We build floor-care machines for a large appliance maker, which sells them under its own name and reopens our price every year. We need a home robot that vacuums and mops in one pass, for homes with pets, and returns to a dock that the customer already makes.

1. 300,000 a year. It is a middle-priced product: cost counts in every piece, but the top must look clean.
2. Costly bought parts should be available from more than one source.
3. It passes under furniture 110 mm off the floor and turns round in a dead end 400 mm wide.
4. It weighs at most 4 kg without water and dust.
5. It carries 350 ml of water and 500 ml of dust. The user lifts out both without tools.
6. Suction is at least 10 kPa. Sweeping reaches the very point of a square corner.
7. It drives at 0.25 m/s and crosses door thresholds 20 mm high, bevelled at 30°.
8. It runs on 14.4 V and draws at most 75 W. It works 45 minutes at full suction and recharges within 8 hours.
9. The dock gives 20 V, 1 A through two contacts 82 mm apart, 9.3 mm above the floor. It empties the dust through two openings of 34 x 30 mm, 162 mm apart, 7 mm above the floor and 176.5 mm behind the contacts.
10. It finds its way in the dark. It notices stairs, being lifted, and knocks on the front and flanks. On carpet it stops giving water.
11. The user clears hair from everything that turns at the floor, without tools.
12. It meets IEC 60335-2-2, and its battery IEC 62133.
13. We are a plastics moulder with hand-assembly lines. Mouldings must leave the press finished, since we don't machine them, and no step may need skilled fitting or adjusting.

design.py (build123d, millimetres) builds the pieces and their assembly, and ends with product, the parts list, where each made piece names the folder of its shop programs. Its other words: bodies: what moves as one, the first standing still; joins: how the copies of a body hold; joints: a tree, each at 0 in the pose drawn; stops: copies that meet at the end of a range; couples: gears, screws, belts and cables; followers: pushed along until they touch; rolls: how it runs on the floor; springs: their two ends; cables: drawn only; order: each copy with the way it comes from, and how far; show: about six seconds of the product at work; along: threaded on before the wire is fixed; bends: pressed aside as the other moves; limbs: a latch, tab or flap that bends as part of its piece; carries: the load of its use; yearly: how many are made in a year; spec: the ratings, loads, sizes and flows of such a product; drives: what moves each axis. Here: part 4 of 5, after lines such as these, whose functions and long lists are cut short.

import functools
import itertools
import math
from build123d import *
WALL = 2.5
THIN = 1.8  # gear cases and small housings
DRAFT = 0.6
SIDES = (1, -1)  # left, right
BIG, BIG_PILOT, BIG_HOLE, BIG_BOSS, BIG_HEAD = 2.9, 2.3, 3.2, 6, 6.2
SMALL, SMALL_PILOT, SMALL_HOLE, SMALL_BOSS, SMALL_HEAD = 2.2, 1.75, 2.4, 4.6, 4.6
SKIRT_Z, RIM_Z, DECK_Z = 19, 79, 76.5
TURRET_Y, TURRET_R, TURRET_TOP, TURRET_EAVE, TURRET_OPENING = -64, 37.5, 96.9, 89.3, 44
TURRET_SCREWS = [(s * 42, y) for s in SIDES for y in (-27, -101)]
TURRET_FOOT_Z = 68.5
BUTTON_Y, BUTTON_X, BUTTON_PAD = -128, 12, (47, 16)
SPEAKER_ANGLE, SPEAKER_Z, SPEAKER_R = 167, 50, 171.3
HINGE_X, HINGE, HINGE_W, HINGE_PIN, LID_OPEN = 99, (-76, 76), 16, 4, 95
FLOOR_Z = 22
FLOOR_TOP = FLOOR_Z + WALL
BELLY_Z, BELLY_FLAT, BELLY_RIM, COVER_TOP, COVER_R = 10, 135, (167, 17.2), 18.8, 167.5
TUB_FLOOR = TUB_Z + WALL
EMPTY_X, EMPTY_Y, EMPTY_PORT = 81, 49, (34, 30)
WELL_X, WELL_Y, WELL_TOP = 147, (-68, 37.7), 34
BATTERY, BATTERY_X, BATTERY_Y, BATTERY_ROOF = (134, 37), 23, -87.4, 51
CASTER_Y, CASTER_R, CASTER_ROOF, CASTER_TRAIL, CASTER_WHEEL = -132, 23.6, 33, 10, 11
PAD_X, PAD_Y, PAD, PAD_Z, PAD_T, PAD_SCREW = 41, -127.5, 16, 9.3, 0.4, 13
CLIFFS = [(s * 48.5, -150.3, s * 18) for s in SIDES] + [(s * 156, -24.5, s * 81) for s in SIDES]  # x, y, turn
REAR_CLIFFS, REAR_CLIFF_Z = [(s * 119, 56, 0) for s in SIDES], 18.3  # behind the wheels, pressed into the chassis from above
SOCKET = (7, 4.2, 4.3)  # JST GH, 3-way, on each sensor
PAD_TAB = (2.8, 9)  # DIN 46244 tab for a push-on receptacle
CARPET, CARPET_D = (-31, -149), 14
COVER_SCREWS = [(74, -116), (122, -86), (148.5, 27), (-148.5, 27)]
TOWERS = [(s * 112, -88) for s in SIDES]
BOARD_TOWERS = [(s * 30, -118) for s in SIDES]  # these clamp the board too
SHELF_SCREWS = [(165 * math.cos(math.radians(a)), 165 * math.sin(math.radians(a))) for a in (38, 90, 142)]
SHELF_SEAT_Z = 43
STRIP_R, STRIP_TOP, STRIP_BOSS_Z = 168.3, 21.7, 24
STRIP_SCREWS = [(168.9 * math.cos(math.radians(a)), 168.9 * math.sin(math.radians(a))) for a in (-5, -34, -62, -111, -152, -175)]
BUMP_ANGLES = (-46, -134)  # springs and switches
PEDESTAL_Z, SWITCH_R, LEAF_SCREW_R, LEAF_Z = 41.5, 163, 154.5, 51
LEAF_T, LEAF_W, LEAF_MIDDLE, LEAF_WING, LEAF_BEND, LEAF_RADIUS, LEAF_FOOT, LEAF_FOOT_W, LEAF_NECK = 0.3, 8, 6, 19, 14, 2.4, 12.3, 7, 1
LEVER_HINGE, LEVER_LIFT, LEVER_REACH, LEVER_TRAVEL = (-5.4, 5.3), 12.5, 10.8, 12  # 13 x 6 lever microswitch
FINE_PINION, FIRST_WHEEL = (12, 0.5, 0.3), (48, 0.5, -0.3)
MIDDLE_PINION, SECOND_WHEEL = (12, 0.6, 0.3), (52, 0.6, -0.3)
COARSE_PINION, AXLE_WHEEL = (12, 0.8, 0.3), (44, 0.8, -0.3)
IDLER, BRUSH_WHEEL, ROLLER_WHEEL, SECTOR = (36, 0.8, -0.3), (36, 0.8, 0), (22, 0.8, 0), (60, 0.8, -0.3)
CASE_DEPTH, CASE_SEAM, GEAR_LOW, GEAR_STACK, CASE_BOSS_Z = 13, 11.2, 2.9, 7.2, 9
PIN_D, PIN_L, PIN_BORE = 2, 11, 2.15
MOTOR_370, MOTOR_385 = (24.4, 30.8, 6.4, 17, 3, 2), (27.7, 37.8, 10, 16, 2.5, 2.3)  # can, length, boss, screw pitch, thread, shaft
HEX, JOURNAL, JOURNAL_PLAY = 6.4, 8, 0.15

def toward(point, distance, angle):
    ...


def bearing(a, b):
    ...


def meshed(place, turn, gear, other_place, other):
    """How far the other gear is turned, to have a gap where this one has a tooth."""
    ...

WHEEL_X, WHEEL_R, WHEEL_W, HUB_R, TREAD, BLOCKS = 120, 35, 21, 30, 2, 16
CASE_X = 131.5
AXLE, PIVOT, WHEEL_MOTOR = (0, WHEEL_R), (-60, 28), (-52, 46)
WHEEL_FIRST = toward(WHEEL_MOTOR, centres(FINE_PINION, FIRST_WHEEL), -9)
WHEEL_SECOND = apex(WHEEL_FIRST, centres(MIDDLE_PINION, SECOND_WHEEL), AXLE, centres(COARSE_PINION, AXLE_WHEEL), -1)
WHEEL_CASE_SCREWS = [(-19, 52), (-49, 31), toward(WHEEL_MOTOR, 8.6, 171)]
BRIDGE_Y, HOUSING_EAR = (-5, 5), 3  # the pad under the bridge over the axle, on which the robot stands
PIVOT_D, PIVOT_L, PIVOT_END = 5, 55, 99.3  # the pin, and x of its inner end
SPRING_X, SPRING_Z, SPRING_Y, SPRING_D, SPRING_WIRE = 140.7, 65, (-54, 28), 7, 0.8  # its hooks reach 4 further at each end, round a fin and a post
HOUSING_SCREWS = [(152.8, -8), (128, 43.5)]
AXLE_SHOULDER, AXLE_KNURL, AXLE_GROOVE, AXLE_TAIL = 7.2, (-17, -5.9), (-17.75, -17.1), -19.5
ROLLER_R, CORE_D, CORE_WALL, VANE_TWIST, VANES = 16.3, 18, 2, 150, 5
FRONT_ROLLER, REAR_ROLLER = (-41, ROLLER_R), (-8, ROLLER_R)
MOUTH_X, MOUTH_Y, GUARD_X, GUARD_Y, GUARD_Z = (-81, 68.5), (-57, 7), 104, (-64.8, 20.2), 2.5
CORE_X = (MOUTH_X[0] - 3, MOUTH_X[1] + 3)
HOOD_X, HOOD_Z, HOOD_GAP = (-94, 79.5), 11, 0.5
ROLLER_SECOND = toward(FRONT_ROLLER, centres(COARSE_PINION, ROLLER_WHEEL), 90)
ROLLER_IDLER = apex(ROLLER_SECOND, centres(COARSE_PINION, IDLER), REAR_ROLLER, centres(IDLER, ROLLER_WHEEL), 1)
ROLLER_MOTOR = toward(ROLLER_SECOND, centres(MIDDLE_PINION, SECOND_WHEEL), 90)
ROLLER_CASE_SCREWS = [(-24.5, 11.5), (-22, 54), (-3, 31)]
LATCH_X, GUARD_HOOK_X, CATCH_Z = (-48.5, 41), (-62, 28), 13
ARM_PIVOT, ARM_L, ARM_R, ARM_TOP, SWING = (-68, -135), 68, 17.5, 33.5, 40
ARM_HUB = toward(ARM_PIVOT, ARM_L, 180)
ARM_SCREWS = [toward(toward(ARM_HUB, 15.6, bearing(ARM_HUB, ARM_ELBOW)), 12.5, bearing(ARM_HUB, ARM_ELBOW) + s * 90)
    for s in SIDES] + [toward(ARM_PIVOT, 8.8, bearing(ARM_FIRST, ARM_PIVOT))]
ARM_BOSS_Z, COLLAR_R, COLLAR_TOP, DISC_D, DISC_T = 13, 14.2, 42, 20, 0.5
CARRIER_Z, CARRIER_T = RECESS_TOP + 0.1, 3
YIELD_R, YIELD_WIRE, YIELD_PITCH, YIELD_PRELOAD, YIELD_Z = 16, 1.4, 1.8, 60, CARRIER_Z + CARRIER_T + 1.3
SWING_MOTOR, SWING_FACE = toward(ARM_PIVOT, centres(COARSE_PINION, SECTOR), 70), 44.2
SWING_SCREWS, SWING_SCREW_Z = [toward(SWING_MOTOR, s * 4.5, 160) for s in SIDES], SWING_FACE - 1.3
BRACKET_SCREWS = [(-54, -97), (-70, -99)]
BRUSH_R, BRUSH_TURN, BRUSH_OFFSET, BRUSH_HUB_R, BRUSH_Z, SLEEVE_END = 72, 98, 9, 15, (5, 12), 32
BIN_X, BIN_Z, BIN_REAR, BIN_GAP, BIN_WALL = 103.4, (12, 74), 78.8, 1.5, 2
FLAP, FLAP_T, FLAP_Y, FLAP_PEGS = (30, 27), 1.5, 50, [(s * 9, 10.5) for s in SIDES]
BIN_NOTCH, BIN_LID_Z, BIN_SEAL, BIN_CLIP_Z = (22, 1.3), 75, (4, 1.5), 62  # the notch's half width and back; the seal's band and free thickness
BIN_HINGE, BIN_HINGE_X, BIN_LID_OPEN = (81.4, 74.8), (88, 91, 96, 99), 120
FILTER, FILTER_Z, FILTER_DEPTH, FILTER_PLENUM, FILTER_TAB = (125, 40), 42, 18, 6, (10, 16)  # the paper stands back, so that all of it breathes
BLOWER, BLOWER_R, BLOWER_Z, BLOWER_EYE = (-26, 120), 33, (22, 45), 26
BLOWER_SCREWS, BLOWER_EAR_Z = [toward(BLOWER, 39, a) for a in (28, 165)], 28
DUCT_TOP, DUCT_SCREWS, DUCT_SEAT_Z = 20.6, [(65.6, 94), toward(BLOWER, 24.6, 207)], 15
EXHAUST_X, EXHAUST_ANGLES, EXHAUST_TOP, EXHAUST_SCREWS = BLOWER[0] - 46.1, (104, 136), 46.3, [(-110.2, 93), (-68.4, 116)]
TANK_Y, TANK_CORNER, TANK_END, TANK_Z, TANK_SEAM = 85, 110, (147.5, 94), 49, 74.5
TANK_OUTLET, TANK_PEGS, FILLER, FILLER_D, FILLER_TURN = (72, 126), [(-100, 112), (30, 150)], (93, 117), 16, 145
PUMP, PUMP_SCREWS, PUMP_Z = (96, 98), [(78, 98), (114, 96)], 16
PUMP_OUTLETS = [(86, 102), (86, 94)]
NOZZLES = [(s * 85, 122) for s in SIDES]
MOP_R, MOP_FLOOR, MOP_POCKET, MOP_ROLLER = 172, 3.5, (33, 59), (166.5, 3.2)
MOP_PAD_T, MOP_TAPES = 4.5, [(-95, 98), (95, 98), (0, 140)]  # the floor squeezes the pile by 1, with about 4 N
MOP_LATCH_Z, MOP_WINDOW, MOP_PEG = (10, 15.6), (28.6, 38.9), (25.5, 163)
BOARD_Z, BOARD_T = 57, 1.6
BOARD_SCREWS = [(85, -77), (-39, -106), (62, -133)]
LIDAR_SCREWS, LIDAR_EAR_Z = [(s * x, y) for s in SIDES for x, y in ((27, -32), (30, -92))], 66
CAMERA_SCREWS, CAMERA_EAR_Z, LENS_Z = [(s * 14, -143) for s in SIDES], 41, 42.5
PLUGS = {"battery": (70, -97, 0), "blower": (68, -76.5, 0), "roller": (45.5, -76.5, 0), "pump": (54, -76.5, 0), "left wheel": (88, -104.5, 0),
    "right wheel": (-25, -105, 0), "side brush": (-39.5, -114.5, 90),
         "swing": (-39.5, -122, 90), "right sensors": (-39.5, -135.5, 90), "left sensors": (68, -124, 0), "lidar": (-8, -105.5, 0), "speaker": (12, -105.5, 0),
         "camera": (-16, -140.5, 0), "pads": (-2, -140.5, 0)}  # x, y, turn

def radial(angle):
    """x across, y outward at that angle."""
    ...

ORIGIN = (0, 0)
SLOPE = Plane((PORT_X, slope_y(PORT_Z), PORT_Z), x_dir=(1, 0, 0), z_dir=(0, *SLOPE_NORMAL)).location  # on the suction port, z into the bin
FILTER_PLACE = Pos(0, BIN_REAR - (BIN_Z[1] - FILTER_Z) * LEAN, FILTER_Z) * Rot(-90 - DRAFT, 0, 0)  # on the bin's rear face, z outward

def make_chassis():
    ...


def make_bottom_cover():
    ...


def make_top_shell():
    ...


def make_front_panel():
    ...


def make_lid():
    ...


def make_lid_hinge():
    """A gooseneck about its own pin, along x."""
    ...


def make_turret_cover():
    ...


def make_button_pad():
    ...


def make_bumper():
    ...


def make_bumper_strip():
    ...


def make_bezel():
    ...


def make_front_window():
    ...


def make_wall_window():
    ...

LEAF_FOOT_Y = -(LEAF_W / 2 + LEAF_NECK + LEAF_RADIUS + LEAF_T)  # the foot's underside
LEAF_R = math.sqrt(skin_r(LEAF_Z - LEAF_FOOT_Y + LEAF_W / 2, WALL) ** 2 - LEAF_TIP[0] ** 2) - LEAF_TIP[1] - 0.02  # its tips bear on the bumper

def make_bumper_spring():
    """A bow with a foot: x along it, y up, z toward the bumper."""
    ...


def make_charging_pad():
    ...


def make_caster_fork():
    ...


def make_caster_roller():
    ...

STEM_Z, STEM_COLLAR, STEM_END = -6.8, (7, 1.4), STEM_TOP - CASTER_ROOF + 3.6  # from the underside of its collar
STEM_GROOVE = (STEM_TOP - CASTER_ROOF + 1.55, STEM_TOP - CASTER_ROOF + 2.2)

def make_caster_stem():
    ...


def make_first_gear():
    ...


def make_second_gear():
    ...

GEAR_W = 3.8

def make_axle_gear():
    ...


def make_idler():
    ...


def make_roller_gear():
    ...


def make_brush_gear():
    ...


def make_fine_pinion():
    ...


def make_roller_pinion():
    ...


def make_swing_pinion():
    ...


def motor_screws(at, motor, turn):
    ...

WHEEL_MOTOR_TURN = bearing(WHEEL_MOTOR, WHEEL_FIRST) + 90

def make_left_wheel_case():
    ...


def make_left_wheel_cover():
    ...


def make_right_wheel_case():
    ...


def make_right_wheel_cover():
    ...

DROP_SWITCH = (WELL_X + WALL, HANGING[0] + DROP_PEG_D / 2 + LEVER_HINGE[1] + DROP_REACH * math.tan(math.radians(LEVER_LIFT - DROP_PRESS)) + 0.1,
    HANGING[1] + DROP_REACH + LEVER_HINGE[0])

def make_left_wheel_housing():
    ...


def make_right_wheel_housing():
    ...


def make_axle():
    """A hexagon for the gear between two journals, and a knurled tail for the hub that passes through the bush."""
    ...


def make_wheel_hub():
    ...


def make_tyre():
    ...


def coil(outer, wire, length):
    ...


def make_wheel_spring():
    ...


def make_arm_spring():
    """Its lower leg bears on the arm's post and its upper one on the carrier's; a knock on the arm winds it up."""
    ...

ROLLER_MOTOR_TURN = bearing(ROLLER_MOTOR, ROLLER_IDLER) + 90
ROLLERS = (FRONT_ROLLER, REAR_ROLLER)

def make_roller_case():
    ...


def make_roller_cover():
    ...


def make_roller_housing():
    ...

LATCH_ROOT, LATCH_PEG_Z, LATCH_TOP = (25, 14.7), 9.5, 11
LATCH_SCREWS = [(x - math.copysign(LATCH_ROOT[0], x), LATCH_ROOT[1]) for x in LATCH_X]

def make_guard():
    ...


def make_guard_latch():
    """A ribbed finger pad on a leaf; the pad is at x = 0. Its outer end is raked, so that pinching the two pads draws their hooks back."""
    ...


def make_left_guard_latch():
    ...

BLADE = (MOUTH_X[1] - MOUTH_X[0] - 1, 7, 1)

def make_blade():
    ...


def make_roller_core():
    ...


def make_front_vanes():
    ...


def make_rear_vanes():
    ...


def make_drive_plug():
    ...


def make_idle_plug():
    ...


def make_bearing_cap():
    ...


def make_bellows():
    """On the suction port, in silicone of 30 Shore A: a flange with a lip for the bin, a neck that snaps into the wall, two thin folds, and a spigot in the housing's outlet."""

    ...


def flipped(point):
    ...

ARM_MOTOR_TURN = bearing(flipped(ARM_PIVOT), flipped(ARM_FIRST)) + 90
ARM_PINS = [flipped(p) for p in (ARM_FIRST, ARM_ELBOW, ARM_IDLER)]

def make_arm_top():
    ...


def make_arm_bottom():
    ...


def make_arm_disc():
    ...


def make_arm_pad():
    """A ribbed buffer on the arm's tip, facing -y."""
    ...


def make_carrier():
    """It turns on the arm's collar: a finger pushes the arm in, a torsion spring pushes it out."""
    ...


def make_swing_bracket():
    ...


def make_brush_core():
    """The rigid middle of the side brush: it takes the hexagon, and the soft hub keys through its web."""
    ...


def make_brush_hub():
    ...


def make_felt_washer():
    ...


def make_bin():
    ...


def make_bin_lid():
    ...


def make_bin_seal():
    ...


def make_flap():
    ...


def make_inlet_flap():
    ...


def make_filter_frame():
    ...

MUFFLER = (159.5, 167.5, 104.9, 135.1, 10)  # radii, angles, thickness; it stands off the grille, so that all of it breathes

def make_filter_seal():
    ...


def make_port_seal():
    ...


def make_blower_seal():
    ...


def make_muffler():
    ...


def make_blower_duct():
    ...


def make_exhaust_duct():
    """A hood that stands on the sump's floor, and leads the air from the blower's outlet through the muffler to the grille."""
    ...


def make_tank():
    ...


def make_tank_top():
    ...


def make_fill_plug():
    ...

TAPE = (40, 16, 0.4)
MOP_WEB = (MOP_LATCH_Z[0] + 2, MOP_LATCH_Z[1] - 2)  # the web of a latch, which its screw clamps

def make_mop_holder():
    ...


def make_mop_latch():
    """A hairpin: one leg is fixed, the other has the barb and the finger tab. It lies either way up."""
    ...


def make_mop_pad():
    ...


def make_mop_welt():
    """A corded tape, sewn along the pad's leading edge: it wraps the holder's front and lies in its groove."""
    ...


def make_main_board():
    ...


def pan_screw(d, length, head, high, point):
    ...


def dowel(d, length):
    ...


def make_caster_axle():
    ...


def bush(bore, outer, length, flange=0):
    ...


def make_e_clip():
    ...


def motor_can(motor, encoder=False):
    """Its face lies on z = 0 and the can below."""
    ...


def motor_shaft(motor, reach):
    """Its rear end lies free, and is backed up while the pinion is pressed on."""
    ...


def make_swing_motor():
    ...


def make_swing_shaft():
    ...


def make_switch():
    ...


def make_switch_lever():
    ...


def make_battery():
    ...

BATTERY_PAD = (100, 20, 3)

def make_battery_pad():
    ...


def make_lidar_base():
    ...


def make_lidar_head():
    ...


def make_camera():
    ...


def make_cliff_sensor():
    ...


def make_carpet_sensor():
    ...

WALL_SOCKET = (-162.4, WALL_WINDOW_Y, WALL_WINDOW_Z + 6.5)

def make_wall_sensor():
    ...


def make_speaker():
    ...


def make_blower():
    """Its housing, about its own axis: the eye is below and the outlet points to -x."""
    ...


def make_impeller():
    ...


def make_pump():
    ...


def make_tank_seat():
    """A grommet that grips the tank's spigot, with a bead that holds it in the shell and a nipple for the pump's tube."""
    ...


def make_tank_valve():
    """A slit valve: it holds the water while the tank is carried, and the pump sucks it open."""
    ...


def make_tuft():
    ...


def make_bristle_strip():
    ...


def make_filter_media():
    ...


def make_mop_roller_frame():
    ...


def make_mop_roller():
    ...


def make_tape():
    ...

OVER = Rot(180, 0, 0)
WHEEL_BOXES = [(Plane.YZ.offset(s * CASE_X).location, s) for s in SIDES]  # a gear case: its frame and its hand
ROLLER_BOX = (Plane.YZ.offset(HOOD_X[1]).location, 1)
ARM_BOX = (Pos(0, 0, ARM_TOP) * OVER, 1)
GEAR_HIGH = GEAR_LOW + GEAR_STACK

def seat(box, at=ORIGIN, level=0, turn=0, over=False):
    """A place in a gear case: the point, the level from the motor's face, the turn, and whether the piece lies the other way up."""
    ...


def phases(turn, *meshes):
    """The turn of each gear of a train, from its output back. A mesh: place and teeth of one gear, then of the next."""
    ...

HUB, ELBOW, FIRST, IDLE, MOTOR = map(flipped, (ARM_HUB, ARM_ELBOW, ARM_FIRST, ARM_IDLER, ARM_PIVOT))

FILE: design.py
WHEEL_TURNS = phases(0, (AXLE, AXLE_WHEEL, WHEEL_SECOND, COARSE_PINION), (WHEEL_SECOND, SECOND_WHEEL, WHEEL_FIRST, MIDDLE_PINION),
    (WHEEL_FIRST, FIRST_WHEEL, WHEEL_MOTOR, FINE_PINION))
ARM_TURNS = phases(-BRUSH_TURN, (HUB, BRUSH_WHEEL, IDLE, IDLER), (IDLE, IDLER, ELBOW, COARSE_PINION), (ELBOW, SECOND_WHEEL, FIRST, MIDDLE_PINION),
    (FIRST, FIRST_WHEEL, MOTOR, FINE_PINION))
FRONT_TURNS = phases(0, (FRONT_ROLLER, ROLLER_WHEEL, ROLLER_SECOND, COARSE_PINION), (ROLLER_SECOND, SECOND_WHEEL, ROLLER_MOTOR, MIDDLE_PINION))
REAR_TURNS = phases(FRONT_TURNS[1], (ROLLER_SECOND, COARSE_PINION, ROLLER_IDLER, IDLER), (ROLLER_IDLER, IDLER, REAR_ROLLER, ROLLER_WHEEL))
SWING_TURN = meshed(ARM_PIVOT, 0, SECTOR, SWING_MOTOR, COARSE_PINION)
ROLLER_TURNS = (FRONT_TURNS[0], REAR_TURNS[2])


def on_wheels(at=ORIGIN, level=0, turn=0, over=False):
    return [seat(box, at, level, turn, over) for box in WHEEL_BOXES]


def on_rollers(x, over=False):
    return [seat(ROLLER_BOX, at, x - HOOD_X[1], turn, over) for at, turn in zip(ROLLERS, ROLLER_TURNS)]


def upright(points, z):
    return [Pos(*at, z) for at in points]


def hanging(points, z):
    return [Pos(*at, z) * OVER for at in points]


def in_each_case(wheel_points, arm_points, level):
    return {side: [seat(box, at, level) for at in wheel_points]
        for side, box in zip(("left", "right"), WHEEL_BOXES)} | {"arm": [seat(ARM_BOX, at, level) for at in arm_points]}


# Screws and pins, by what they fasten
SEATS = {
    "Small screw": in_each_case(WHEEL_CASE_SCREWS, map(flipped, ARM_SCREWS), CASE_BOSS_Z + THIN) | {
        "strip": hanging(STRIP_SCREWS, STRIP_BOSS_Z - 2),
        "pads": hanging([(s * PAD_X, PAD_Y + PAD_SCREW) for s in SIDES], FLOOR_Z - PAD_T),
        "leaves": upright([toward(ORIGIN, LEAF_SCREW_R, a) for a in BUMP_ANGLES], LEAF_Z + LEAF_T),
        "camera": upright(CAMERA_SCREWS, CAMERA_EAR_Z + THIN),
        "bracket": upright(BRACKET_SCREWS, SWING_FACE),
        "duct": upright(DUCT_SCREWS, DUCT_SEAT_Z + THIN),
        "exhaust": upright(EXHAUST_SCREWS, DUCT_SEAT_Z + THIN),
        "pump": upright(PUMP_SCREWS, PUMP_Z + THIN),
        "board": upright(BOARD_SCREWS, BOARD_Z + BOARD_T),
        "lidar": upright(LIDAR_SCREWS, LIDAR_EAR_Z + THIN),
        "turret": hanging(TURRET_SCREWS, TURRET_FOOT_Z - THIN),
        "guard": upright(LATCH_SCREWS, LATCH_TOP),
        "mop": upright([(s * MOP_PEG[0], MOP_PEG[1]) for s in SIDES], MOP_WEB[1]),
    },
    "Big screw": {
        "housings": upright([(s * x, y) for s in SIDES for x, y in HOUSING_SCREWS], WELL_TOP + HOUSING_EAR),
        "blower": upright(BLOWER_SCREWS, BLOWER_EAR_Z + 2),
        "shell": upright(TOWERS, BOARD_Z + 2) + upright(BOARD_TOWERS, BOARD_Z + BOARD_T + 2) + upright(SHELF_SCREWS, SHELF_SEAT_Z + 2),
        "cover": hanging(COVER_SCREWS, FLOOR_Z - 2),
    },
    "Motor screw": in_each_case(motor_screws(WHEEL_MOTOR, MOTOR_370, WHEEL_MOTOR_TURN), motor_screws(MOTOR, MOTOR_370, ARM_MOTOR_TURN), THIN),
    "Gear pin": in_each_case([WHEEL_FIRST, WHEEL_SECOND], ARM_PINS,
        (CASE_DEPTH - PIN_L) / 2) | {"rollers": [seat(ROLLER_BOX, at, (CASE_DEPTH - PIN_L) / 2) for at in (ROLLER_SECOND, ROLLER_IDLER)]},
}


def seats(piece):
    return [place for group in SEATS[piece].values() for place in group]


def named(piece, *groups):
    """The copies that stand in these groups of seats."""
    labels = [label for label, group in SEATS[piece].items() for _ in group]
    return [f"{piece}-{k + 1}" for k, label in enumerate(labels) if label in groups]


SWITCHES = [radial(a) * Pos(0, SWITCH_R, PEDESTAL_Z) for a in BUMP_ANGLES]

SWITCHES += [Plane((x, *DROP_SWITCH[1:]), x_dir=(0, 0, -1), z_dir=(-1, 0, 0)).location for x in (DROP_SWITCH[0] + 5.9, -DROP_SWITCH[0] - 0.1)]
LEAVES = [radial(a) * Plane((0, LEAF_R, LEAF_Z - LEAF_FOOT_Y), x_dir=(-1, 0, 0), z_dir=(0, 1, 0)).location for a in BUMP_ANGLES]
SWING_PLACE = Pos(*SWING_MOTOR, SWING_FACE)
BRUSH_PLACE = Pos(*ARM_HUB) * Rot(0, 0, BRUSH_TURN)
YIELD_PLACE = Pos(*ARM_PIVOT, YIELD_Z)
CASTER_AXLE = (CASTER_Y + CASTER_TRAIL, CASTER_WHEEL)
STEM_PLACE = Pos(0, CASTER_Y, CASTER_ROOF - STEM_COLLAR[1])
ALONG_X, ALONG_Y = Plane.YZ.location, Rot(-90, 0, 0)
BATTERY_Z = BELLY_Z + 2 + BATTERY[1] / 2
LATCH_MIDDLE = Pos(0, 0, sum(MOP_LATCH_Z) / 2)

if __name__ == "__main__":
    small_screw, big_screw, long_screw = pan_screw(SMALL, 6.5, 4.2, 1.83, True), pan_screw(BIG, 9.5, 5.5, 2.41, True), pan_screw(SMALL, 16, 4.2, 1.83, True)
    m3_screw, m2_5_screw, m1_6_screw = pan_screw(3, 5, 5.6, 2.4, False), pan_screw(2.5, 5, 5, 2.1, False), pan_screw(1.6, 3, 3.2, 1.3, False)
    first_gear, second_gear, axle_gear, idler, roller_gear, fine_pinion = make_first_gear(), make_second_gear(), make_axle_gear(), make_idler(), make_roller_gear(), make_fine_pinion()
    axle, wheel_hub, tyre, wheel_spring, e_clip = make_axle(), make_wheel_hub(), make_tyre(), make_wheel_spring(), make_e_clip()
    wheel_motor, short_shaft = motor_can(MOTOR_370, encoder=True), motor_shaft(MOTOR_370, 7)
    gear_pin, hinge_pin, pivot_pin, roller_pin = dowel(PIN_D, PIN_L), dowel(PIN_D, BIN_HINGE_X[3] - BIN_HINGE_X[0]), dowel(PIVOT_D, PIVOT_L), dowel(3, 12)
    axle_bush, end_bush, journal_bush, inner_ring, outer_ring = bush(4, 8, 8, 10), bush(3, 6, 4), bush(JOURNAL, 12, 8, 14), coil(4.3, 0.65, 3), coil(7, 1.15, 3)
    roller_core, drive_plug, idle_plug, bearing_cap = make_roller_core(), make_drive_plug(), make_idle_plug(), make_bearing_cap()
    lid_hinge, bumper_spring, charging_pad, switch, switch_lever, cliff_sensor = make_lid_hinge(), make_bumper_spring(), make_charging_pad(), make_switch(), make_switch_lever(), make_cliff_sensor()
    tuft, flap, port_seal, muffler, mop_latch, tape = make_tuft(), make_flap(), make_port_seal(), make_muffler(), make_mop_latch(), make_tape()
    assembly = Compound(children=[
        Location() * make_chassis(),  # Chassis-1
        Location() * make_bottom_cover(),  # Bottom cover-1
        Location() * make_top_shell(),  # Top shell-1
        Location() * make_front_panel(),  # Front panel-1
        Location() * make_lid(),  # Lid-1
        *[Pos(s * HINGE_X, *HINGE) * lid_hinge for s in SIDES],  # Lid hinge
        Location() * make_turret_cover(),  # Turret cover-1
        Pos(0, BUTTON_Y) * make_button_pad(),  # Button pad-1
        Location() * make_bumper(),  # Bumper-1
        Location() * make_bumper_strip(),  # Bumper strip-1
        Location() * make_bezel(),  # Bezel-1
        Location() * make_front_window(),  # Front window-1
        Location() * make_wall_window(),  # Wall window-1
        *[place * bumper_spring for place in LEAVES],  # Bumper spring
        *[place * switch for place in SWITCHES],  # Switch
        *[place * Pos(*LEVER_HINGE) * Rot(0, 0, LEVER_LIFT) * switch_lever for place in SWITCHES],  # Switch lever
        *[Pos(s * PAD_X, PAD_Y, PAD_Z) * charging_pad for s in SIDES],  # Charging pad
        Pos(0, CASTER_Y) * make_caster_fork(),  # Caster fork-1
        ALONG_X * Pos(*CASTER_AXLE) * make_caster_roller(),  # Caster roller-1
        ALONG_X * Pos(*CASTER_AXLE, -14) * make_caster_axle(),  # Caster axle-1
        STEM_PLACE * make_caster_stem(),  # Caster stem-1
        WHEEL_BOXES[0][0] * make_left_wheel_case(),  # Left wheel case-1
        WHEEL_BOXES[1][0] * make_right_wheel_case(),  # Right wheel case-1
        WHEEL_BOXES[0][0] * make_left_wheel_cover(),  # Left wheel cover-1
        WHEEL_BOXES[1][0] * make_right_wheel_cover(),  # Right wheel cover-1
        Location() * make_left_wheel_housing(),  # Left wheel housing-1
        Location() * make_right_wheel_housing(),  # Right wheel housing-1
        *[place * wheel_motor for place in on_wheels(WHEEL_MOTOR, 0, WHEEL_MOTOR_TURN)],  # Wheel motor
        *[place * short_shaft for place in on_wheels(WHEEL_MOTOR)],  # Wheel motor shaft
        *[place * fine_pinion for place in [*on_wheels(WHEEL_MOTOR, 2.4, WHEEL_TURNS[3]), seat(ARM_BOX, MOTOR, 2.4, ARM_TURNS[4])]],  # Fine pinion
        *[place * first_gear for place in [*on_wheels(WHEEL_FIRST, GEAR_LOW, WHEEL_TURNS[2]), seat(ARM_BOX, FIRST, GEAR_LOW, ARM_TURNS[3])]],  # First gear
        *[place * second_gear for place in [*on_wheels(WHEEL_SECOND, GEAR_HIGH, WHEEL_TURNS[1], True), seat(ARM_BOX, ELBOW, GEAR_HIGH, ARM_TURNS[2], True), seat(ROLLER_BOX, ROLLER_SECOND, GEAR_HIGH, FRONT_TURNS[1], True)]],  # Second gear
        *[place * axle_gear for place in on_wheels(AXLE, GEAR_LOW)],  # Axle gear
        *[place * axle for place in on_wheels(AXLE)],  # Axle
        *[place * axle_bush for place in on_wheels(AXLE, -5.4)],  # Axle bush
        *[place * end_bush for place in on_wheels(AXLE, 7.5)],  # End bush
        *[place * wheel_hub for place in on_wheels(AXLE, WHEEL_X - CASE_X)],  # Wheel hub
        *[place * tyre for place in on_wheels(AXLE, WHEEL_X - CASE_X)],  # Tyre
        *[place * e_clip for place in [*on_wheels(AXLE, AXLE_GROOVE[0] + 0.025, 90), STEM_PLACE * Pos(0, 0, STEM_GROOVE[0] + 0.025)]],  # E-clip
        *[place * pivot_pin for place in on_wheels(PIVOT, PIVOT_END - CASE_X)],  # Pivot pin
        *[Pos(s * SPRING_X, SPRING_Y[0], SPRING_Z) * ALONG_Y * wheel_spring for s in SIDES],  # Wheel spring
        Location() * make_roller_housing(),  # Roller housing-1
        seat(ROLLER_BOX) * make_roller_case(),  # Roller case-1
        seat(ROLLER_BOX) * make_roller_cover(),  # Roller cover-1
        seat(ROLLER_BOX, ROLLER_MOTOR, 0, ROLLER_MOTOR_TURN) * motor_can(MOTOR_385),  # Roller motor-1
        seat(ROLLER_BOX, ROLLER_MOTOR) * motor_shaft(MOTOR_385, 12),  # Roller motor shaft-1
        seat(ROLLER_BOX, ROLLER_MOTOR, 6.9, FRONT_TURNS[2]) * make_roller_pinion(),  # Roller pinion-1
        *[place * idler for place in (seat(ARM_BOX, IDLE, GEAR_LOW, ARM_TURNS[1]), seat(ROLLER_BOX, ROLLER_IDLER, GEAR_LOW, REAR_TURNS[1]))],  # Idler
        *[place * roller_gear for place in on_rollers(HOOD_X[1] + GEAR_LOW + GEAR_W, True)],  # Roller gear
        *[place * journal_bush for place in [*on_rollers(HOOD_X[1] - 5.4), seat(ARM_BOX, HUB, 19.5, over=True)]],  # Journal bush
        *[place * roller_core for place in on_rollers(CORE_X[0])],  # Roller core
        on_rollers(CORE_X[0])[0] * make_front_vanes(),  # Front vanes-1
        on_rollers(CORE_X[0])[1] * make_rear_vanes(),  # Rear vanes-1
        on_rollers(CORE_X[0])[1] * Rot(0, 0, -360 / VANES) * make_bristle_strip(),  # Bristle strip-1
        *[place * drive_plug for place in on_rollers(CORE_X[1])],  # Drive plug
        *[place * idle_plug for place in on_rollers(CORE_X[0], True)],  # Idle plug
        *[place * roller_pin for place in on_rollers(CORE_X[0] - 7)],  # Roller pin
        *[place * inner_ring for place in on_rollers(CORE_X[0] - 6.5)],  # Roller bearing inner
        *[place * outer_ring for place in on_rollers(CORE_X[0] - 6.5)],  # Roller bearing outer
        *[seat(ROLLER_BOX, at, CORE_X[0] - 2 - HOOD_X[1], 0, True) * bearing_cap for at in ROLLERS],  # Bearing cap
        Location() * make_guard(),  # Guard-1
        Pos(LATCH_X[0], 0) * make_guard_latch(),  # Guard latch-1
        Pos(LATCH_X[1], 0) * make_left_guard_latch(),  # Left guard latch-1
        Pos(sum(MOUTH_X) / 2, MOUTH_Y[1], GUARD_Z) * Rot(90 + DRAFT, 0, 0) * Pos(0, BLADE[1] / 2 - GUARD_Z) * make_blade(),  # Blade-1
        SLOPE * make_bellows(),  # Bellows-1
        seat(ARM_BOX) * make_arm_top(),  # Arm top-1
        seat(ARM_BOX) * make_arm_bottom(),  # Arm bottom-1
        Pos(*ARM_HUB, ARM_TOP - DISC_T) * make_arm_disc(),  # Arm disc-1
        Pos(*ARM_HUB, 16.5) * Rot(0, 0, -22) * make_arm_pad(),  # Arm pad-1
        seat(ARM_BOX, MOTOR, 0, ARM_MOTOR_TURN) * motor_can(MOTOR_370),  # Brush motor-1
        seat(ARM_BOX, MOTOR) * short_shaft,  # Brush motor shaft-1
        seat(ARM_BOX, HUB, GEAR_LOW, ARM_TURNS[0]) * make_brush_gear(),  # Brush gear-1
        Pos(*ARM_HUB, BRUSH_Z[1]) * make_felt_washer(),  # Felt washer-1
        BRUSH_PLACE * make_brush_core(),  # Brush core-1
        BRUSH_PLACE * make_brush_hub(),  # Brush hub-1
        *[BRUSH_PLACE * Rot(0, 0, a) * tuft for a in (0, 120, 240)],  # Tuft
        Pos(*ARM_PIVOT, CARRIER_Z) * make_carrier(),  # Carrier-1
        YIELD_PLACE * make_arm_spring(),  # Arm spring-1
        Location() * make_swing_bracket(),  # Swing bracket-1
        SWING_PLACE * Rot(0, 0, 160) * OVER * make_swing_motor(),  # Swing motor-1
        SWING_PLACE * Rot(0, 0, SWING_TURN) * OVER * make_swing_shaft(),  # Swing motor shaft-1
        Pos(*SWING_MOTOR, CARRIER_Z + 0.2) * Rot(0, 0, SWING_TURN) * make_swing_pinion(),  # Swing pinion-1
        Location() * make_bin(),  # Bin-1
        Location() * make_bin_lid(),  # Bin lid-1
        *[Pos(s * BIN_HINGE_X[0], *BIN_HINGE) * Rot(0, s * 90, 0) * hinge_pin for s in SIDES],  # Hinge pin
        Pos(0, 0, BIN_LID_Z - BIN_SEAL[1]) * make_bin_seal(),  # Bin seal-1
        *[Pos(s * EMPTY_X, FLAP_Y + 1.5, BIN_Z[0] - FLAP_T) * flap for s in SIDES],  # Flap
        SLOPE * Pos(0, 0, BIN_GAP + BIN_WALL) * make_inlet_flap(),  # Inlet flap-1
        FILTER_PLACE * make_filter_frame(),  # Filter frame-1
        FILTER_PLACE * Pos(0, 0, -FILTER_PLENUM) * make_filter_media(),  # Filter media-1
        FILTER_PLACE * Pos(0, 0, 1.4) * make_filter_seal(),  # Filter seal-1
        *[Pos(s * EMPTY_X, EMPTY_Y + 2, TUB_FLOOR) * port_seal for s in SIDES],  # Port seal
        Location() * make_blower_duct(),  # Blower duct-1
        Pos(*BLOWER, DUCT_TOP) * make_blower_seal(),  # Blower seal-1
        Pos(*BLOWER, BLOWER_Z[0]) * make_blower(),  # Blower-1
        Pos(*BLOWER, BLOWER_Z[0]) * make_impeller(),  # Impeller-1
        Location() * make_exhaust_duct(),  # Exhaust duct-1
        *[Pos(0, 0, FLOOR_TOP + k * MUFFLER[4]) * radial(sum(MUFFLER[2:4]) / 2) * muffler for k in range(2)],  # Muffler
        Location() * make_tank(),  # Tank-1
        Location() * make_tank_top(),  # Tank top-1
        Pos(*FILLER, DECK_Z) * Rot(0, 0, FILLER_TURN) * make_fill_plug(),  # Fill plug-1
        Pos(*TANK_OUTLET, TANK_Z + WALL) * make_tank_valve(),  # Tank valve-1
        Pos(*TANK_OUTLET, TANK_Z) * make_tank_seat(),  # Tank seat-1
        Location() * make_pump(),  # Pump-1
        Location() * make_mop_holder(),  # Mop holder-1
        *[LATCH_MIDDLE * Rot(0, turn, 0) * mop_latch for turn in (0, 180)],  # Mop latch
        Pos(0, *MOP_ROLLER) * make_mop_roller_frame(),  # Mop roller frame-1
        Pos(0, *MOP_ROLLER) * make_mop_roller(),  # Mop roller-1
        Location() * make_mop_pad(),  # Mop pad-1
        Location() * make_mop_welt(),  # Mop welt-1
        *[place * tape for place in upright(MOP_TAPES, MOP_FLOOR)],  # Hook tape
        *[place * tape for place in upright(MOP_TAPES, MOP_FLOOR - TAPE[2])],  # Loop tape
        Pos(0, 0, BOARD_Z) * make_main_board(),  # Main board-1
        Pos(BATTERY_X, BATTERY_Y, BATTERY_Z) * make_battery(),  # Battery-1
        Pos(BATTERY_X, BATTERY_Y, BATTERY_ROOF - BATTERY_PAD[2]) * make_battery_pad(),  # Battery pad-1
        Location() * make_lidar_base(),  # Lidar base-1
        Pos(0, TURRET_Y) * Rot(0, 0, -10) * make_lidar_head(),  # Lidar head-1
        Location() * make_camera(),  # Camera-1
        *[Pos(x, y, z) * Rot(0, 0, turn) * cliff_sensor for z, spots in ((FLOOR_Z, CLIFFS), (REAR_CLIFF_Z, REAR_CLIFFS)) for x, y, turn in spots],  # Cliff sensor
        Pos(*CARPET, FLOOR_Z) * make_carpet_sensor(),  # Carpet sensor-1
        Location() * make_wall_sensor(),  # Wall sensor-1
        radial(SPEAKER_ANGLE) * Pos(0, SPEAKER_R, SPEAKER_Z) * ALONG_Y * make_speaker(),  # Speaker-1
        *[place * small_screw for place in seats("Small screw")],  # Small screw
        *[place * big_screw for place in seats("Big screw")],  # Big screw
        *[seat(ROLLER_BOX, at, CASE_BOSS_Z + THIN) * long_screw for at in ROLLER_CASE_SCREWS],  # Long screw
        *[place * m3_screw for place in seats("Motor screw")],  # Motor screw
        *[seat(ROLLER_BOX, at, THIN) * m2_5_screw for at in motor_screws(ROLLER_MOTOR, MOTOR_385, ROLLER_MOTOR_TURN)],  # Roller motor screw
        *[place * m1_6_screw for place in hanging(SWING_SCREWS, SWING_SCREW_Z)],  # Swing motor screw
        *[place * gear_pin for place in seats("Gear pin")],  # Gear pin
    ])


def lead(d, colour, *points):
    """A wire, flat cable or tube through these points; one that isn't on the frame has its body first."""
    at = [Vector(point[-3:]) for point in points]
    runs = [(b - a).normalized() for a, b in zip(at, at[1:])]
    ways = [(a + b).normalized() for a, b in zip(runs[:1] + runs, runs + runs[-1:])]
    return {"d": d, "finish": f"{colour} rubber",
        "through": [[point[0] if len(point) > 3 else "frame", [round(v, 2) for v in p], [round(v, 3) for v in way]] for point, p, way in zip(points, at, ways)]}


def pin(plug, along=0, height=4.5):
    """The way up out of a plug of the main board, this far from its middle."""
    x, y, turn = PLUGS[plug]
    return [(*toward((x, y), along, turn), BOARD_Z + BOARD_T + z) for z in (0.5, height)]


def pair(d, starts, trunk, ends):
    """A red and a black wire that run side by side; the red one lies on the left."""
    at = [Vector(point) for point in (starts[0][-1], *trunk, ends[0][0][-3:])]
    across = [Vector(0, 0, 1).cross(b - a).normalized() * 0.55 * d for a, b in zip(at, at[2:])]
    return [lead(d, colour, *start, *[tuple(p + s * step) for p, step in zip(at[1:], across)], *end)
        for s, colour, start, end in zip(SIDES, ("red", "black"), starts, ends)]


def twin(plug, along, *way, on="frame"):
    """The thin wires of a sensor, from its plug."""
    x, y, z = way[-1]
    side = Vector(0, 0, 1).cross(Vector(way[-1]) - Vector(way[-3 if len(way) > 2 else 0]) + Vector(0, 0.01, 0)).normalized() * 0.4
    left = math.copysign(0.4, math.sin(math.radians(PLUGS[plug][2] - bearing(PLUGS[plug], way[1]))))
    return pair(0.7, [pin(plug, along + left), pin(plug, along - left)], way[:-1], [[(on, x + s * side.X, y + s * side.Y, z)] for s in SIDES])


def switch_leads(n, reach):
    """The way onto the two outer terminals of a switch."""
    return [[tuple((SWITCHES[n] * Pos(s * x, -5 - far, 2.9)).position) for x, far in ((4.6, reach), (5.08, 0))] for s in SIDES]


# Rails: the pack gives 14.4 V through an 8 A fuse (5 A in use) and the main switch, a transistor that the power key or the dock turns on and the controller holds;
#        two step-down converters make 5 V and 3.3 V, 2 A each. Switched off, nothing but the charger's 40 uA is left on the pack.
#        The dock's 20 V, 1 A comes in by the two pads to a BQ24610, which charges by itself: 0.1 A into a flat pack, then 0.9 A to 4.19 V a cell, and only between 0 and 45 C.
# 14.4 V: blower (own driver, set to 43 W or 3 A, XH plug); roller motor (DRV8870 limited to 1.8 A, PH plug);
#         each wheel motor (DRV8870 limited to 0.53 A, which spares the gears in a stall) with its encoder and drop switch on one PH plug;
#         side brush motor (DRV8870 limited to 0.3 A, GH plug); swing motor (DRV8870 limited to 0.16 A, GH plug).
#         The controller reads the shunts of the last two and of the roller motor: it stops a jammed brush, and finds both ends of the swing.
# 5 V: pump (AO3400, 0.2 A); lidar and camera (0.3 and 0.2 A, serial to the Linux module that maps and plans); speaker (PAM8302). All on GH plugs.
# 3.3 V: controller and Linux module; cliff, wall and carpet sensors and the bumper's switches, on the left and right sensor plugs.
#        Each of these two looms is bought made up, with a keyed plug for each sensor, whose socket stands up through the floor, and with its switch soldered on.
#        The two rear cliff sensors share the plugs of the pump and of the side brush.
# There are no brakes and no stop button: either button, a drop switch or a cliff sensor makes the controller switch the bridges off.
# Routes
ROLLER_TAGS = [toward(ROLLER_MOTOR, s * MOTOR_385[0] / 3, ROLLER_MOTOR_TURN) for s in SIDES]
BRUSH_TAGS = [toward(ARM_PIVOT, s * MOTOR_370[0] / 3, -ARM_MOTOR_TURN) for s in SIDES]
SWING_TAGS = [toward(SWING_MOTOR, s * 4, 160) for s in SIDES]
PLUGGED_Z = FLOOR_Z + SOCKET[2] - 2.5
BATTERY_END = BATTERY_X + BATTERY[0] / 2
WHEEL_SOCKET = (CASE_X - MOTOR_370[1] - 4.6, *toward(WHEEL_MOTOR, 10.5, WHEEL_MOTOR_TURN))
WHEEL_WAYS = {"left": [(86, -100, 67.8), (83.5, -92, 68), (82.5, -80, 67.5), (82.5, -62, 67.6), (85, -47, 68.2)],
    "right": [(-31, -106, 68.5), (-40, -107.5, 63.5), (-49, -102, 63), (-56, -88, 63), (-76, -60, 64), (-86, -44, 66)]}
CABLES = [
    # The pack's leads hang in a loop beside it, so that it can be lowered and unplugged
    *pair(1.6, [pin("battery", -5, 6), pin("battery", 5, 6)], [(84, -95, 71.5), (92.5, -91.5, 66), (94, -90.5, 56)],
          [[(x, -88, 46), (x, -84.5, 34), (x, -88.5, 26), (x, -93, 32), (x, -93.5, 42), (x, -97.5, 47.5), (x, -100.5, 42), (x, BATTERY_Y - 13.1, BATTERY_Z + 4)]
          for x in (BATTERY_END + 4.9, BATTERY_END + 3.1)]),
    *pair(1.6, [pin("blower", -5, 6), pin("blower", 5, 6)],
        [(69, -69, 71), (72, -57, 71.5), (84, -43, 71.5), (104, -38, 71.5), (124, -37, 71.5), (137, -26, 71.5), (138, 0, 71.5), (138, 30, 71.5), (136, 48, 62),
        (130, 66, 44), (121, 88, 36), (112, 107, 34), (94, 114, 33), (76, 114, 34), (55, 113, 36)],
          [[(20, y, 36), (BLOWER[0] + BLOWER_R, y, 36)] for y in (119, 121)]),
    *pair(1, [pin("pump", -0.6), pin("pump", 0.6)],
        [(56, -70, 69), (66, -56, 71.5), (81, -40, 71.5), (104, -34.5, 71.5), (123, -33.5, 71.5), (134.5, -24, 71.5), (135.2, 0, 71.5), (135.2, 24, 71.5), (135.2, 30, 71.5),
        (131, 48, 64), (124, 66, 47), (117, 84, 42)],
          [[(106, y - 1, 43), (PUMP[0] + 0.75, y, 43)] for y in (PUMP[1] - 4, PUMP[1] + 4)]),
    *pair(1.2, [pin("roller", -1, 6), pin("roller", 1, 6)], [(43, -70, 69.5), (38.5, -60, 67), (37, -52, 61)],
        [[("float", 36, y - 3, z + 3), ("float", 38.7, y, z)] for y, z in ROLLER_TAGS]),
    *[wire for (side, way), s in zip(WHEEL_WAYS.items(), SIDES)
        for wire in pair(1.2, [pin(f"{side} wheel", -4, 6), pin(f"{side} wheel", 0, 6)], [*way, (s * 91, -34, 67), (s * 98, -33, 64), (s * 98, -42, 62)],
                                                                              [[(f"{side} suspension", s * (WHEEL_SOCKET[0] + t), WHEEL_SOCKET[1] + y,
                                                                              WHEEL_SOCKET[2] + z) for y, z in ((1.5, 3.5), (0, 0))]
                                                                              for t in (0.6 * s, -0.6 * s)])],
    *pair(0.8, [pin("left wheel", 4, 6), pin("left wheel", 6, 6)], [(100, -103, 68), (119, -93, 66), (136, -74, 66), (147, -60, 66), (151, -44, 67), (152.5, -30, 66),
        (152.5, -23, 58)], switch_leads(2, 4)),
    *pair(0.8, [pin("right wheel", 4, 6), pin("right wheel", 6, 6)],
        [(-24, -108, 70.5), (-37, -108.5, 69), (-47, -106, 68), (-54, -96, 68), (-75, -92, 67), (-100, -98, 67), (-121, -94, 67), (-137, -74, 66),
        (-147, -60, 66), (-151, -44, 67), (-152.5, -30, 66), (-152.5, -23, 58)], switch_leads(3, 4)),
    *pair(1, [pin("side brush", -0.6), pin("side brush", 0.6)], [(-45, -115, 69.5), (-56, -117, 71.5), (-65, -120, 70)],
        [[("arm", x - 1, y + 5, 67.5), ("arm", x, y, 67.3)] for x, y in BRUSH_TAGS[::-1]]),
    *pair(0.8, [pin("swing", -0.6), pin("swing", 0.6)], [(-44, -122, 66.5), (-52, -120, 67)], [[(x, y - 5, 69.5), (x, y - 0.75, 70)] for x, y in SWING_TAGS]),
    *pair(0.8, [pin("speaker", -0.6), pin("speaker", 0.6)],
        [(7, -108, 69), (-12, -111, 70.7), (-36, -111, 70.7), (-48, -108, 70.7), (-52, -94, 70), (-62, -72, 69), (-76, -50, 70), (-94, -41, 71),
        (-124, -37, 71), (-136.5, -22, 71.5), (-137.5, 0, 71.5), (-141.5, 10, 71.2), (-152, 17, 65), (-156, 20, 48), (-158, 28, 33)],
          [[(*toward(ORIGIN, r, SPEAKER_ANGLE + s), z) for r, z in ((167, 31), (170, 37.2))] for s in SIDES]),
    *twin("lidar", 0, (-8, -102.5, 67), (-8, -98, 68)),
    *twin("camera", 0, (-16, -143, 68), (-16, -150, 69), (-16, -153, 65)),
    *[lead(1.2, colour, *pin("pads", s, 6), (s * 8 - 2, -143, 70), (s * 26, -145, 71), (s * 35, -148, 61), (s * 37, -145, 48), (s * PAD_X, PAD_Y - PAD / 2, 38),
        (s * PAD_X, PAD_Y - (PAD - PAD_T) / 2, FLOOR_Z + PAD_TAB[1])) for s, colour in zip(SIDES, ("black", "red"))],
    *twin("left sensors", -2, (62, -130, 68), (53, -146, 66), (49, -150, 55), (*CLIFFS[0][:2], 34), (*CLIFFS[0][:2], PLUGGED_Z)),
    *twin("right sensors", -1.8, (-41, -140.5, 66.2), (-45.3, -146.5, 62.5), (-48.5, -150, 55), (*CLIFFS[1][:2], 34), (*CLIFFS[1][:2], PLUGGED_Z)),
    *twin("right sensors", -3.4, (-39.5, -143, 66), (-39.5, -149, 61), (-39, -150, 48), (-34, -149, 36), (*CARPET, 29), (*CARPET, PLUGGED_Z)),

    *twin("left sensors", 0, (74, -123, 68.5), (97, -114, 68), (122, -95, 61), (138, -76, 61), (149, -60, 62), (155.5, -44, 62), (158, -31, 56),
        (157, -25, 44), (*CLIFFS[2][:2], 32), (*CLIFFS[2][:2], PLUGGED_Z)),
    *twin("right sensors", 0, (-44, -134, 69), (-52, -126, 66), (-62, -119, 62), (-95, -104, 62), (-124, -95, 58), (-140, -76, 59), (-149, -60, 61),
        (-155.5, -44, 62), (-158, -31, 56), (-157, -25, 44), (*CLIFFS[3][:2], 32), (*CLIFFS[3][:2], PLUGGED_Z)),
    *twin("right sensors", 1.6, (-43.5, -132, 66.5), (-51, -124, 63.5), (-61, -118, 59.5), (-94, -107, 59.5), (-123, -99, 63), (-143, -76, 63.5),
        (-154, -60, 66), (-160, -50, 67), (*WALL_SOCKET[:2], 62), (*WALL_SOCKET[:2], WALL_SOCKET[2] + SOCKET[2] - 2.5), on="bumper"),
    *pair(0.8, [pin("left sensors", 1.6), pin("left sensors", 2.5)], [(76, -125, 66.5), (94, -119, 64), (103, -108, 57)], switch_leads(0, 5)),
    *pair(0.8, [pin("right sensors", 3), pin("right sensors", 3.9)], [(-44, -129, 64.5), (-50, -124, 59), (-62, -118.5, 55), (-88, -108, 55), (-99, -104, 51)],
        switch_leads(1, 5)[::-1]),
    *twin("pump", 2.6, (58.4, -70, 70.2), (66, -56, 72.8), (81, -40, 72.8), (104, -34.5, 72.8), (123, -33.5, 72.8), (134.5, -24, 72.8), (135.2, 0, 72.8),
        (135.2, 24, 72.8), (135.2, 30, 72.8), (130, 46, 68.5), (122, 54, 50), (*REAR_CLIFFS[0][:2], 32),
        (*REAR_CLIFFS[0][:2], REAR_CLIFF_Z + SOCKET[2] - 2.5)),
    *twin("side brush", 3, (-44, -108.5, 65.6), (-49, -102, 65.6), (-56, -88, 65.4), (-76, -60, 66.4), (-86, -44, 68.4), (-94, -37.5, 70), (-106, -34.5, 71),
        (-123, -33, 71.6), (-132.5, -23.5, 71.8), (-134.9, -14, 71.8), (-135.2, 5, 71.8), (-135.2, 24, 71.8), (-130, 44, 66.5), (-122, 54, 50),
        (*REAR_CLIFFS[1][:2], 32), (*REAR_CLIFFS[1][:2], REAR_CLIFF_Z + SOCKET[2] - 2.5)),
    # The first lies in a loop of 150, so that it is pushed on while the shell is held 100 above its place
    lead(3, "white", (*TANK_OUTLET, 35), (71.8, 126.1, 31.5), (66, 128, 25.5), (55, 130.5, 29), (43, 131, 37), (32, 135, 39), (31, 145, 39), (42, 149, 37),
        (60, 143, 31), (76, 135.5, 25), (88, 128.5, 22.5), (95, 120, 21), (PUMP[0], 111.5, PUMP_Z + 5)),
    lead(3, "white", (*PUMP_OUTLETS[0], PUMP_Z + 13.5), (86, 102.3, 33), (85.8, 105, 38.5), (85.5, 112, 41.5), (85.2, 119, 38.5), (*NOZZLES[0], 31),
        (*NOZZLES[0], 14)),
    lead(3, "white", (*PUMP_OUTLETS[1], PUMP_Z + 13.5), (85.7, 94.2, 33), (81.5, 97, 39.5), (74, 102.5, 39), (69, 108.5, 32.5), (65, 114, 27.5),
        (58, 121, 24.5), (36, 140, 22.5), (14, 149, 19.8), (-26, 149, 19.6), (-53, 141.8, 20.5), (-66, 135.2, 27), (-76, 128.3, 29), (-83.7, 123, 23),
        (*NOZZLES[1], 14)),
]


def made(name, material, finish, **more):
    return {name: {"folder": name.lower().replace(" ", "_"), "material": material, "finish": finish, **more}}


def unit(bought, material, finish, grams, **more):
    return {"bought": bought, "material": material, "finish": finish, "grams": grams, **more}


def tapped(d, pitch, apart, depth):
    return [{"male": False, "d": d, "pitch": pitch, "from": [s * apart / 2, 0, 0], "to": [s * apart / 2, 0, -depth]} for s in SIDES]


def copies(piece, *numbers):
    return [f"{piece}-{n}" for n in numbers]


def one(*pieces):
    return [f"{piece}-1" for piece in pieces]


WHITE, BLACK, GREY, DARK, SMOKE = "#f4f4f4 plastic", "#1b1b1d plastic", "#9a9a9c plastic", "#2c2c2e rubber", "clear smoke grey"
POM = "acetal (POM)"
MADE = {
    ("PC-ABS", BLACK): ["Chassis", "Bottom cover", "Left wheel case", "Right wheel case", "Left wheel cover", "Right wheel cover", "Roller case",
        "Roller cover", "Swing bracket"],
    ("ABS", BLACK): ["Left wheel housing", "Right wheel housing", "Wheel hub", "Roller housing", "Roller core", "Drive plug", "Idle plug", "Guard",
        "Blower duct", "Exhaust duct", "Filter frame", "Brush core"],
    ("ABS", WHITE): ["Front panel", "Arm top", "Arm bottom"],
    ("PC-ABS", WHITE): ["Top shell", "Lid", "Lid hinge", "Turret cover", "Bumper", "Bumper strip"],
    ("ABS", GREY): ["Mop holder"],
    ("PC", BLACK): ["Bezel", "Wall window"],
    ("PC", "clear black"): ["Front window"],
    ("PC", SMOKE): ["Bin", "Bin lid"],
    ("PC", "#e4e4e6 plastic"): ["Tank", "Tank top"],
    (POM, "#efeee6 plastic"): ["Fine pinion", "First gear", "Second gear", "Axle gear", "Idler", "Roller gear", "Brush gear", "Carrier", "Swing pinion"],
    (POM, "#505052 plastic"): ["Guard latch", "Left guard latch", "Mop latch"],
    (POM, BLACK): ["Caster fork", "Bearing cap"],
    ("PA6", BLACK): ["Caster roller"],
    ("TPE", DARK): ["Tyre", "Rear vanes", "Brush hub"],
    ("silicone", DARK): ["Bellows"],
    ("TPE", "#e08a28 rubber"): ["Front vanes"],
    ("TPE", "#dcdcdc rubber"): ["Arm pad"],
    ("silicone", "#f4f4f4 rubber"): ["Button pad", "Fill plug"],
    ("rubber EPDM", DARK): ["Blade", "Flap", "Inlet flap"],
    ("foam", "#303030 foam"): ["Filter seal", "Bin seal", "Port seal", "Blower seal", "Muffler", "Battery pad"],
    ("felt", "grey felt"): ["Felt washer"],
    ("fabric", "#a9a9ab cloth"): ["Mop pad"],
    ("brass C360", "brass"): ["Roller pinion"],
    ("brass C260", "nickel"): ["Charging pad"],
    ("aluminium 5052-H32", "aluminium"): ["Arm disc"],
    ("stainless steel 304", "stainless steel"): ["Axle"],
    ("cold-heading steel C10C", "zinc steel"): ["Caster stem"],
    ("spring steel", "steel"): ["Wheel spring", "Arm spring"],
    ("FR4", "green"): ["Main board"],
}
PIECES = {name: entry for (material, finish), names in MADE.items() for piece in names for name, entry in made(piece, material, finish).items()}
PIECES |= made("Bumper spring", "stainless spring steel 301", "stainless steel", flexible=True)

WHEEL_UNIT, BRUSH_UNIT = "brushed DC motor 370 with knurled 2 mm shaft and Hall encoder, 12 V 3 W, 5600 rpm", "brushed DC motor 370 with knurled 2 mm shaft, 12 V 3 W, 5600 rpm"
ROLLER_UNIT, SWING_UNIT = "brushed DC motor RS-385 with knurled shaft, 12 V 11 W, 9500 rpm", "N20 gear motor with D shaft, 12 V 1 W, 60 rpm"
SWITCH_UNIT, LIDAR_UNIT = "lever microswitch 12.8 x 5.8, 30 V 0.1 A", "360 degree laser distance sensor with brushless motor, 5 V 1.5 W"
BLOWER_UNIT, TAPE_UNIT, CASTOR_UNIT = "brushless blower motor with impeller and driver, 14.4 V 60 W, 13 kPa, driver set to 43 W", "hook-and-loop tape 40 x 16", "miniature fixed castor, roller 6 x 5"
PIECES |= {
    "Wheel motor": unit(WHEEL_UNIT, "steel", "zinc steel", 58, threads=tapped(3, 0.5, MOTOR_370[3], 3.5)),
    "Wheel motor shaft": unit(WHEEL_UNIT, "steel", "steel", 0.5),
    "Brush motor": unit(BRUSH_UNIT, "steel", "zinc steel", 52, threads=tapped(3, 0.5, MOTOR_370[3], 3.5)),
    "Brush motor shaft": unit(BRUSH_UNIT, "steel", "steel", 0.5),
    "Roller motor": unit(ROLLER_UNIT, "steel", "zinc steel", 75.2, threads=tapped(2.5, 0.45, MOTOR_385[3], 3.5)),
    "Roller motor shaft": unit(ROLLER_UNIT, "steel", "steel", 0.6),
    "Swing motor": unit(SWING_UNIT, "steel", "zinc steel", 9.5, threads=tapped(1.6, 0.35, 9, 2.3)),
    "Swing motor shaft": unit(SWING_UNIT, "steel", "steel", 0.6),
    "Switch": unit(SWITCH_UNIT, "pbt", BLACK, 0.5),
    "Switch lever": unit(SWITCH_UNIT, "stainless steel 301", "stainless steel", 0.1),
    "Lidar base": unit(LIDAR_UNIT, "PC", BLACK, 70),
    "Lidar head": unit(LIDAR_UNIT, "PC", BLACK, 45),
    "Blower": unit(BLOWER_UNIT, "PBT", BLACK, 160),
    "Impeller": unit(BLOWER_UNIT, "aluminium", "aluminium", 20),
    "Pump": unit("peristaltic water pump with motor, 5 V 1 W, 30 ml/min", "ABS", BLACK, 30),
    "Tank seat": unit("silicone grommet for a 7 mm spigot, with hose nipple", "silicone", "#e8e8e8 rubber", 0.7),
    "Tank valve": unit("silicone slit valve 3.5 mm, opens at 3 kPa", "silicone", "#e8e8e8 rubber", 0.1),
    "Caster axle": unit("axle pin 3 x 28, knurled at one end", "stainless steel 303", "stainless steel", 1.6),
    "Battery": unit("lithium-ion pack 4S2P 18650, 14.4 V 5.2 Ah, with protection board, thermistor and keyed socket", "PVC", "#2f5fa8 plastic", 354),
    "Camera": unit("infrared camera with line laser and dock receivers, 5 V 1 W", "PC", BLACK, 28),
    "Cliff sensor": unit("infrared cliff sensor, 3.3 V 20 mA", "PC", BLACK, 2),
    "Carpet sensor": unit("ultrasonic carpet sensor 300 kHz, 3.3 V 10 mA", "aluminium", "#38383a paint", 3),
    "Wall sensor": unit("infrared wall distance sensor, 3.3 V 20 mA", "PC", BLACK, 3),
    "Speaker": unit("mylar speaker 28 mm, 8 ohm 1 W", "steel", BLACK, 6),
    "Filter media": unit("pleated E11 filter paper 121 x 36 x 11", "paper", "white paper", 5),
    "Tuft": unit("nylon bristle tuft 45 mm", "nylon", "#77777a plastic", 0.4, flexible=True),
    "Bristle strip": unit("nylon bristle strip 150 x 7", "nylon", BLACK, 2.5, flexible=True),
    "Hook tape": unit(TAPE_UNIT, "nylon", "grey cloth", 0.2),
    "Loop tape": unit(TAPE_UNIT, "nylon", "grey cloth", 0.2),
    "Mop roller frame": unit(CASTOR_UNIT, "acetal", BLACK, 0.4),
    "Mop roller": unit(CASTOR_UNIT, "acetal", GREY, 0.2),
    "Axle bush": unit("sintered bronze flanged bush 4 x 8 x 8", "sintered bronze", "bronze", 2.1),
    "End bush": unit("sintered bronze bush 3 x 6 x 4", "sintered bronze", "bronze", 0.6),
    "Journal bush": unit("sintered bronze flanged bush 8 x 12 x 8", "sintered bronze", "bronze", 3.5),
    "Gear pin": unit("ground steel pin 2 x 11", "steel", "steel", 0.27),
    "Hinge pin": unit("hinge pin 2 x 11, knurled at one end", "stainless steel 303", "stainless steel", 0.27),
    "Mop welt": unit("polyester keder tape with a 2 mm cord, 296 long", "polyester", "#a9a9ab cloth", 2.5),
}
# The three kinds of motor screw have a locking patch. The roller pins are of the h8 class, which their bearings take with a light push.
STANDARD = {"Small screw": "TAPPING 2.2x6.5", "Big screw": "TAPPING 2.9x9.5", "Long screw": "TAPPING 2.2x16", "Motor screw": "ISO7045 M3x5",
    "Roller motor screw": "ISO7045 M2.5x5",
            "Swing motor screw": "ISO7045 M1.6x3", "Pivot pin": "ISO2338 5x55", "Roller pin": "ISO2338 3x12",
                "E-clip": "DIN6799 3.2",
            "Roller bearing inner": "BEARING 683", "Roller bearing outer": "BEARING 683"}
PIECES |= {name: {"bought": size} for name, size in STANDARD.items()}

X, Y, Z = [1, 0, 0], [0, 1, 0], [0, 0, 1]
UP, DOWN = Z, [0, 0, -1]
BODIES, JOINTS, COUPLES, JOINS, DRIVES = {"frame": one("Chassis")}, [], [], [], []


def joint(name, on, members, at, axis, kind="hinge", **more):
    """A body, and the joint of the same name that carries it."""
    BODIES[name] = members
    JOINTS.append({"name": name, "type": kind, "on": on, "moves": name, "at": list(at), "axis": list(axis), **more})


def mesh(follower, driver):
    """Two gears in mesh, each as its joint, copy and teeth."""
    COUPLES.append({"follows": follower[0], "drive": driver[0], "ratio": -driver[2][0] / follower[2][0], "between": [follower[1], driver[1]]})


def drive(name, fixed, moving, ratio, efficiency, motor):
    rated, stalled, rpm = motor
    DRIVES.append({"joint": name, "by": [fixed, moving], "rated": round(rated * ratio * efficiency, 3), "peak": round(stalled * ratio * efficiency, 3),
        "speed": round(6 * rpm / ratio), "brake": False})


def join(kind, piece, *others):
    JOINS.extend([other, piece, kind] for other in others)


def put(*names, way=UP, travel=90, **more):
    return {"put": [name for entry in names for name in ([entry] if isinstance(entry, str) else entry)], "from": list(way), "travel": travel, **more}


def group(name, *steps):
    return {"group": name, "steps": list(steps)}


def ratio_of(*stages):
    return math.prod(wheel[0] / pinion[0] for pinion, wheel in stages)


# The motors: N m rated and at the driver's limit, rpm under load
WHEEL_RATING, BRUSH_RATING, ROLLER_RATING, SWING_RATING = (0.0035, 0.0106, 5000), (0.0035, 0.006, 5000), (0.008, 0.02, 8500), (0.045, 0.09, 50)
TWO_STAGES = ((FINE_PINION, FIRST_WHEEL), (MIDDLE_PINION, SECOND_WHEEL))
STOPS, SPRINGS, FOLLOWERS, ORDER = [], [], [], []
